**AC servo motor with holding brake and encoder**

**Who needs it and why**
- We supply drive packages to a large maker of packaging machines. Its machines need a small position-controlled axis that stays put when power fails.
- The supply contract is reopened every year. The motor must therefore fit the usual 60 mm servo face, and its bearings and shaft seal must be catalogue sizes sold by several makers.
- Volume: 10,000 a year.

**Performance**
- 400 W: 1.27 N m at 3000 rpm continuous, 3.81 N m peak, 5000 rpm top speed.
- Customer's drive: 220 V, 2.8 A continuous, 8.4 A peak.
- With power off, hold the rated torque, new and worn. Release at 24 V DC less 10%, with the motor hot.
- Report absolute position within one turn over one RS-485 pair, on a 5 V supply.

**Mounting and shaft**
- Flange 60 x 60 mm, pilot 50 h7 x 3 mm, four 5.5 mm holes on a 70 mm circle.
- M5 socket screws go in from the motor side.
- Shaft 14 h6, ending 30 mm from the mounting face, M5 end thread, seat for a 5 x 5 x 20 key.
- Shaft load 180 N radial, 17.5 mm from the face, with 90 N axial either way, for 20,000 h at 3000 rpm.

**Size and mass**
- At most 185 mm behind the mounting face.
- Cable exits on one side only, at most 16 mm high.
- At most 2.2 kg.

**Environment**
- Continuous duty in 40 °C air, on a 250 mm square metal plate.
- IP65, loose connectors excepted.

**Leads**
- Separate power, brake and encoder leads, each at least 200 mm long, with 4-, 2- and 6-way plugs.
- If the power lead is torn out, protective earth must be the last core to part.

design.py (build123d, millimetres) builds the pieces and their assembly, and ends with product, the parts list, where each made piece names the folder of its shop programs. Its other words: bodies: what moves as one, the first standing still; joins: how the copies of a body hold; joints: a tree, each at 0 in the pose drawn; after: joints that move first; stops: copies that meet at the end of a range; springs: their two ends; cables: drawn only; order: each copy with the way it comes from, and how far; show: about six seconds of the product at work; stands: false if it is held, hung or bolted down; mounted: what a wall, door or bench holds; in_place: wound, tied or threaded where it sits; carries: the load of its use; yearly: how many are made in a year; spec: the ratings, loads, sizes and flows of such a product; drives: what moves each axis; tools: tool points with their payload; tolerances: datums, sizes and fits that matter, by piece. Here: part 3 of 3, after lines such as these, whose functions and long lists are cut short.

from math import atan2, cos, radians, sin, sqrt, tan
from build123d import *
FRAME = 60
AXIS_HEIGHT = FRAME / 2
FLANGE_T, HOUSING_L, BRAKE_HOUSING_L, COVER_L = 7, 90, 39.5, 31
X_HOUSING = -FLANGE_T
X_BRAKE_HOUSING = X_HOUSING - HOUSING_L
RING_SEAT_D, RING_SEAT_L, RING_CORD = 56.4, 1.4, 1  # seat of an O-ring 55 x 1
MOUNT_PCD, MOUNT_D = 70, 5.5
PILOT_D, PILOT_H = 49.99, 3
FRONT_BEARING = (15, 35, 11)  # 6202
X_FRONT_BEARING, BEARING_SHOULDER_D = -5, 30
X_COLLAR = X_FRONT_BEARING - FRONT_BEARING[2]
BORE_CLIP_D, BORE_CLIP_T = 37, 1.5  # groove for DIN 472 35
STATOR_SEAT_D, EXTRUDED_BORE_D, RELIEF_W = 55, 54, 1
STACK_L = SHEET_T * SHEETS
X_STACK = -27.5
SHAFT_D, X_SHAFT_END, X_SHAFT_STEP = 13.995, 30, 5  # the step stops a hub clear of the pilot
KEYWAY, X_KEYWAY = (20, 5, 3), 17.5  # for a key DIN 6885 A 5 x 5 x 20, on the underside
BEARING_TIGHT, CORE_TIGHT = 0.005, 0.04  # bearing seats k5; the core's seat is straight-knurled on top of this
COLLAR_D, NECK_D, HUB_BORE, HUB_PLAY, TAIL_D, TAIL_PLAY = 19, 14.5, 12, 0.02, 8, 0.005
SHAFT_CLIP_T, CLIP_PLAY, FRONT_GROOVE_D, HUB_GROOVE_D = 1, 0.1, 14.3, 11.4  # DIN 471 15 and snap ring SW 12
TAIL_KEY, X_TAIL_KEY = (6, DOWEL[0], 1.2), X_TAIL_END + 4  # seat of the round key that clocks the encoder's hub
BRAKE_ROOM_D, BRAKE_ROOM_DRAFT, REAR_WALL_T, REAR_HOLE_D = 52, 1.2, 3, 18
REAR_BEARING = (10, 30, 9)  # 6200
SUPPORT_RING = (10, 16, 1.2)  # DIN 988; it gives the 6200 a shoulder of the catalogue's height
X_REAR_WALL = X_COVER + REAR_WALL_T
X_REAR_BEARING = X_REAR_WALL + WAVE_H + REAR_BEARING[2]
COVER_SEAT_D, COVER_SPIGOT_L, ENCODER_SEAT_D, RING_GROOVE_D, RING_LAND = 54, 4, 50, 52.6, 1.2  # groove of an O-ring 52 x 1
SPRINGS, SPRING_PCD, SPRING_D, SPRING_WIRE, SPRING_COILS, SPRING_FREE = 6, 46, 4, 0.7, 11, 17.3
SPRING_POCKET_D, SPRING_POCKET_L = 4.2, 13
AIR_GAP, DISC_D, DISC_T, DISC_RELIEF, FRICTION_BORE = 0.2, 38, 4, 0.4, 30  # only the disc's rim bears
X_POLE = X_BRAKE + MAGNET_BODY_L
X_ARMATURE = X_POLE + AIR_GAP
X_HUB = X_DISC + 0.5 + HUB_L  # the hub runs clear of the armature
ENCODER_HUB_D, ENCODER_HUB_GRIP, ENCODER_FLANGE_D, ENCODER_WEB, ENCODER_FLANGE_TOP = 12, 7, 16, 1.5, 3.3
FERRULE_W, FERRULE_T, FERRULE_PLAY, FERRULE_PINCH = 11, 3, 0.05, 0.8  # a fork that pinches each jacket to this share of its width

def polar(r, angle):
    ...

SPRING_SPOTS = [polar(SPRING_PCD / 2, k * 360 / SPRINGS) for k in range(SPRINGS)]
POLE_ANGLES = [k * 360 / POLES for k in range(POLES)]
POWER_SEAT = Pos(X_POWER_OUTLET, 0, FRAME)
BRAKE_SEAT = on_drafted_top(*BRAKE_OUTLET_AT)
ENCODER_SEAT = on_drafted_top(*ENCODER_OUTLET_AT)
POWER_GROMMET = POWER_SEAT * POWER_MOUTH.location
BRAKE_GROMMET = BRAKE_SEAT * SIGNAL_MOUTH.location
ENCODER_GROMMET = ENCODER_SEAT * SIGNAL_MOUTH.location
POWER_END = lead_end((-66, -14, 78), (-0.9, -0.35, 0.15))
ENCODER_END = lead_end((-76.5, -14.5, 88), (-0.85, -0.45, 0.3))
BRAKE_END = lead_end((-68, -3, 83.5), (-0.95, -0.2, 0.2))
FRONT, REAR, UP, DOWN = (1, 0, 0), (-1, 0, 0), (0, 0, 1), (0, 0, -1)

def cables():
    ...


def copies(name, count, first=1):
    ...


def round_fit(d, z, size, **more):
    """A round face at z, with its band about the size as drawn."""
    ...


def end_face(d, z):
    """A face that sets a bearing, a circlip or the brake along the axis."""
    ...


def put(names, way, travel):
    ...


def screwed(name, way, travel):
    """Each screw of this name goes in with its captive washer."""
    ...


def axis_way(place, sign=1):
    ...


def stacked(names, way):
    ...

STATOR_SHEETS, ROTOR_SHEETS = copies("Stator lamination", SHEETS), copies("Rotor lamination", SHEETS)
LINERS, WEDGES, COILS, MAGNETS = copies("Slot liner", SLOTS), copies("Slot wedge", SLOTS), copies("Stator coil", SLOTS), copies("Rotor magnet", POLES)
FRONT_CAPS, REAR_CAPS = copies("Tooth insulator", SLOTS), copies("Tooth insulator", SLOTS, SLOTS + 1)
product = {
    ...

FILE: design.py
    "springs": [{"copy": name, "from": ["frame", [X_POLE - SPRING_POCKET_L, y, AXIS_HEIGHT + z]], "to": ["armature", [X_ARMATURE, y, AXIS_HEIGHT + z]]}
                for name, (y, z) in zip(copies("Brake spring", SPRINGS), SPRING_SPOTS)],
    # 180 turns a phase give 34 V at 1000 rpm, cold. With magnets at 100 C, 2.6 A give 1.35 N m and 8.2 A give 3.9; 3000 rpm rated, 5000 rpm at most.
    # A phase has 2 ohm. At the rated point on a 250 plate in air of 40 C, the frame comes to about 95 C and the winding to 115 C.
    "drives": [{"joint": "shaft", "by": ["Stator coil-1", "Rotor magnet-1"], "rated": 1.27, "peak": 3.81, "speed": 5000 * 6, "brake": True}],
    "tools": [{"on": "Shaft-1", "at": [X_KEYWAY, 0, AXIS_HEIGHT], "payload_kg": 18}],  # the rated radial load of 180 N as a mass on the axis
    # All three rails come from the servo drive in its cabinet. It holds the fuses and the overload trip, and its stop circuit cuts the phases and lets the brake close.
    # Phases: 220 V three-phase, 2.6 A rated and 8.2 A peak: power plug, power lead (4 x 0.5 mm2), phase plug, connection board, six pairs of coils in star; earth to the lug.
    # Brake: 24 V 0.5 A from the drive's brake relay, which carries the surge suppressor: brake plug, brake lead (2 x 0.14 mm2), coil plug, brake coil.
    # Encoder: 5 V, under 0.1 A, and one RS-485 pair: encoder plug, screened encoder lead, board plug, encoder board; the board feeds the lamp by the lamp plug and reads the sensor.
    # Screen: from the encoder plug's fifth way by its drain wire to the board plug, and by a plated screw hole of the board to the frame.
    # All cores have ETFE insulation for 150 C; the jackets are a 105 C grade.
    "cables": cables(),
    "order": [
        {"group": "stator", "steps": [
            *stacked(STATOR_SHEETS, FRONT), put(LINERS, FRONT, 60), put(FRONT_CAPS, FRONT, 10), put(REAR_CAPS, REAR, 10),
            {"put": COILS, "in_place": "wound"}, put(WEDGES, FRONT, 65), put("Connection board-1", REAR, 10), put("Phase socket-1", REAR, 10)]},
        {"put": ["Stator housing-1"]}, put("@stator", FRONT, 90), put("Stator pin-1", UP, 8),
        {"group": "flange", "steps": [
            {"put": ["Front flange-1"]}, put(["Front bearing inner ring-1", "Front bearing outer ring-1"], REAR, 20), put("Bore circlip-1", REAR, 10), put("Housing O-ring-1", REAR, 15)]},
        {"group": "rotor core", "steps": stacked(ROTOR_SHEETS, FRONT)},
        {"group": "rotor", "steps": [
            {"put": ["Shaft-1"]}, put("Balance ring-1", REAR, 125), put("@rotor core", REAR, 125),
            *[put(magnet, (0, *polar(1, a)), 10) for magnet, a in zip(MAGNETS, POLE_ANGLES)],
            put("Balance ring-2", REAR, 75), {"put": ["Rotor wrap-1"], "in_place": "wound"},
            put("Hub key-1", DOWN, 10), put("Brake hub-1", REAR, 60), put("Hub circlip-1", REAR, 50),
            put("@flange", FRONT, 55), put("Bearing circlip-1", FRONT, 40), put("Shaft seal-1", FRONT, 40)]},
        put("@rotor", FRONT, 145), *screwed("Flange screw", FRONT, 15),
        {"group": "coil", "steps": [{"put": ["Brake bobbin-1"]}, {"put": ["Brake coil-1"], "in_place": "wound"}, put("Coil socket-1", FRONT, 20)]},
        # The brake is closed up on a toothed mandrel, which centres its disc
        {"group": "brake", "steps": [
            {"put": ["Brake magnet body-1"]}, put("@coil", FRONT, 20), put(copies("Brake spring", SPRINGS), FRONT, 20), put(copies("Brake spacer", 3), FRONT, 10),
            put("Brake armature-1", FRONT, 10), put("Friction disc-1", FRONT, 10), put("Brake plate-1", FRONT, 10), *screwed("Plate screw", FRONT, 20)]},
        # It slides over its hub by itself, with no force. The bearing is then pressed on by its inner ring, and the housing slides over both.
        # For that press the shaft stands on an anvil by its output end, and the flange hangs free, so no force passes the front bearing
        put("@brake", REAR, 60), put("Support ring-1", REAR, 30), put(["Rear bearing inner ring-1", "Rear bearing outer ring-1"], REAR, 30),
        {"group": "rear end", "steps": [{"put": ["Brake housing-1"]}, put("Wave washer-1", FRONT, 45), put("Housing O-ring-2", FRONT, 10), put("Cover O-ring-1", REAR, 10)]},
        put("@rear end", REAR, 60), *screwed("Housing screw", REAR, 55), *screwed("Brake screw", REAR, 30),
        {"group": "carrier", "steps": [{"put": ["Encoder carrier-1"]}, put("Encoder lamp-1", REAR, 15)]},
        {"group": "disc", "steps": [{"put": ["Encoder hub-1"]}, put("Code disc-1", REAR, 5), put("Encoder shim-1", FRONT, 10)]},
        {"group": "board", "steps": [{"put": ["Encoder board-1"]}, put("Encoder sensor-1", FRONT, 5), put(["Encoder socket-1", "Lamp socket-1"], REAR, 5)]},
        put("Tail key-1", DOWN, 5), put("@carrier", REAR, 20), put("@disc", REAR, 20), *screwed("Hub screw", REAR, 15), put("@board", REAR, 10), *screwed("Encoder screw", REAR, 30),
        # In the end test, direct current from U to V and W holds the rotor, and the board stores that angle as its zero
        put("Lamp plug-1", DOWN, 8), put("Board plug-1", UP, 8),
        put("Encoder cover-1", REAR, 35), *screwed("Cover screw", REAR, 35),
        put("Power gasket-1", UP, 10), put(copies("Signal gasket", 2), axis_way(BRAKE_SEAT), 10),

        put("Earth lug-1", UP, 10), *screwed("Earth screw", UP, 10), put("Phase plug-1", UP, 15), put("Coil plug-1", UP, 15),
        *[step for name, cover, first, seat, mouth in (("Power", "Power outlet-1", 1, POWER_SEAT, POWER_GROMMET), ("Brake", "Signal outlet-1", 3, BRAKE_SEAT, BRAKE_GROMMET),
                                                       ("Encoder", "Signal outlet-2", 5, ENCODER_SEAT, ENCODER_GROMMET))
          for step in ({"group": f"{name} outlet", "steps": [
                           {"put": [cover]}, {"put": [f"{name} grommet-1"], "path": [[FERRULE_T * v for v in axis_way(mouth, -1)], [15 * v for v in axis_way(seat, -1)]]},
                           put(f"{name} ferrule-1", axis_way(seat, -1), 15)]},
                       put(f"@{name} outlet", axis_way(seat), 20), put(copies("Outlet screw", 2, first), axis_way(seat), 20))],
        put("Nameplate-1", (0, 1, 0), 5), put("Warning label-1", UP, 5),
        *[put(f"{name} {piece}-1", axis_way(end), 30) for name, end in (("Power", POWER_END), ("Brake", BRAKE_END), ("Encoder", ENCODER_END)) for piece in ("sleeve", "plug")],
        {"put": ["Cable tie-1"], "in_place": "tied"},
    ],
    "show": [{"move": {"brake release": AIR_GAP}, "seconds": 0.4}, {"move": {"shaft": 1080}, "seconds": 2.2}, {"move": {"shaft": 900}, "seconds": 0.7},
             {"move": {"shaft": 990}, "seconds": 0.6}, {"move": {"shaft": 0}, "seconds": 1.8}, {"move": {"brake release": 0}, "seconds": 0.4}],
    # Standard faces, bearing and O-ring seats, the encoder's seat, and the lengths that set the wave washer and the brake
    "tolerances": {
        "Shaft": {
            "datums": [[COLLAR_D / 2 - 1, 0, X_COLLAR], [(FRONT_BEARING[0] + BEARING_TIGHT) / 2, 0, X_FRONT_BEARING - 2]],
            "features": [
                round_fit(SHAFT_D, X_KEYWAY, [-0.006, 0.005], position=0.015),  # 14 h6
                round_fit(FRONT_BEARING[0] + BEARING_TIGHT, X_FRONT_BEARING - 2, [-0.004, 0.004]),  # 15 k5
                round_fit(REAR_BEARING[0] + BEARING_TIGHT, X_REAR_BEARING - 2, [-0.004, 0.002]),  # 10 k5
                round_fit(TAIL_D - TAIL_PLAY, X_TAIL_KEY, "h5", position=0.015),  # 8 g5
                end_face(FRONT_GROOVE_D + 0.4, X_FRONT_BEARING + SHAFT_CLIP_T + CLIP_PLAY), end_face(HUB_BORE + 1, X_HUB),
                end_face(REAR_BEARING[0] + 1, X_REAR_BEARING + SUPPORT_RING[2])]},
        "Front flange": {"features": [
            round_fit(PILOT_D, PILOT_H / 2, [-0.015, 0.01], position=0.03),  # 50 h7
            round_fit(FRONT_BEARING[1], X_FRONT_BEARING - 2, [-0.018, 0.007]),  # 35 K7
            end_face(BEARING_SHOULDER_D + 2, X_FRONT_BEARING), end_face(BORE_CLIP_D - 1, X_COLLAR - BORE_CLIP_T - CLIP_PLAY)]},
        "Stator housing": {"features": [
            round_fit(STATOR_SEAT_D, X_STACK - X_HOUSING - STACK_L / 2, "JS7"), end_face(FRAME - 2, -HOUSING_L),
            *[round_fit(RING_SEAT_D, z, "H8") for z in (-RING_SEAT_L / 2, RING_SEAT_L / 2 - HOUSING_L)]]},
        "Brake housing": {"features": [round_fit(RING_GROOVE_D, -BRAKE_HOUSING_L - RING_LAND - RING_SEAT_L / 2, "h8"),
                                       end_face(FRAME - 2, 0), end_face(REAR_HOLE_D + 6, X_REAR_WALL - X_BRAKE_HOUSING)]},
        "Encoder hub": {"features": [round_fit(TAIL_D, -ENCODER_HUB_GRIP / 2, "H6")]},
    },
    "carries": [{"on": ["Shaft-1"], "newtons": 180}],
    "stands": False, "mounted": ["Front flange-1"],
    "spec": {
        "grams": 1900,
        "volts": 220, "watts": 400, "ip": 65,
        "mates": [["Front flange-1", f"PCD {MOUNT_PCD}"], ["Shaft-1", "M5"]],
        "loads": [{"on": "Shaft-1", "newtons": 180, "way": DOWN, "at": [X_KEYWAY, 0, AXIS_HEIGHT]}, {"on": "Shaft-1", "newtons": 90, "way": REAR, "at": [X_SHAFT_END, 0, AXIS_HEIGHT]}],
    },
}
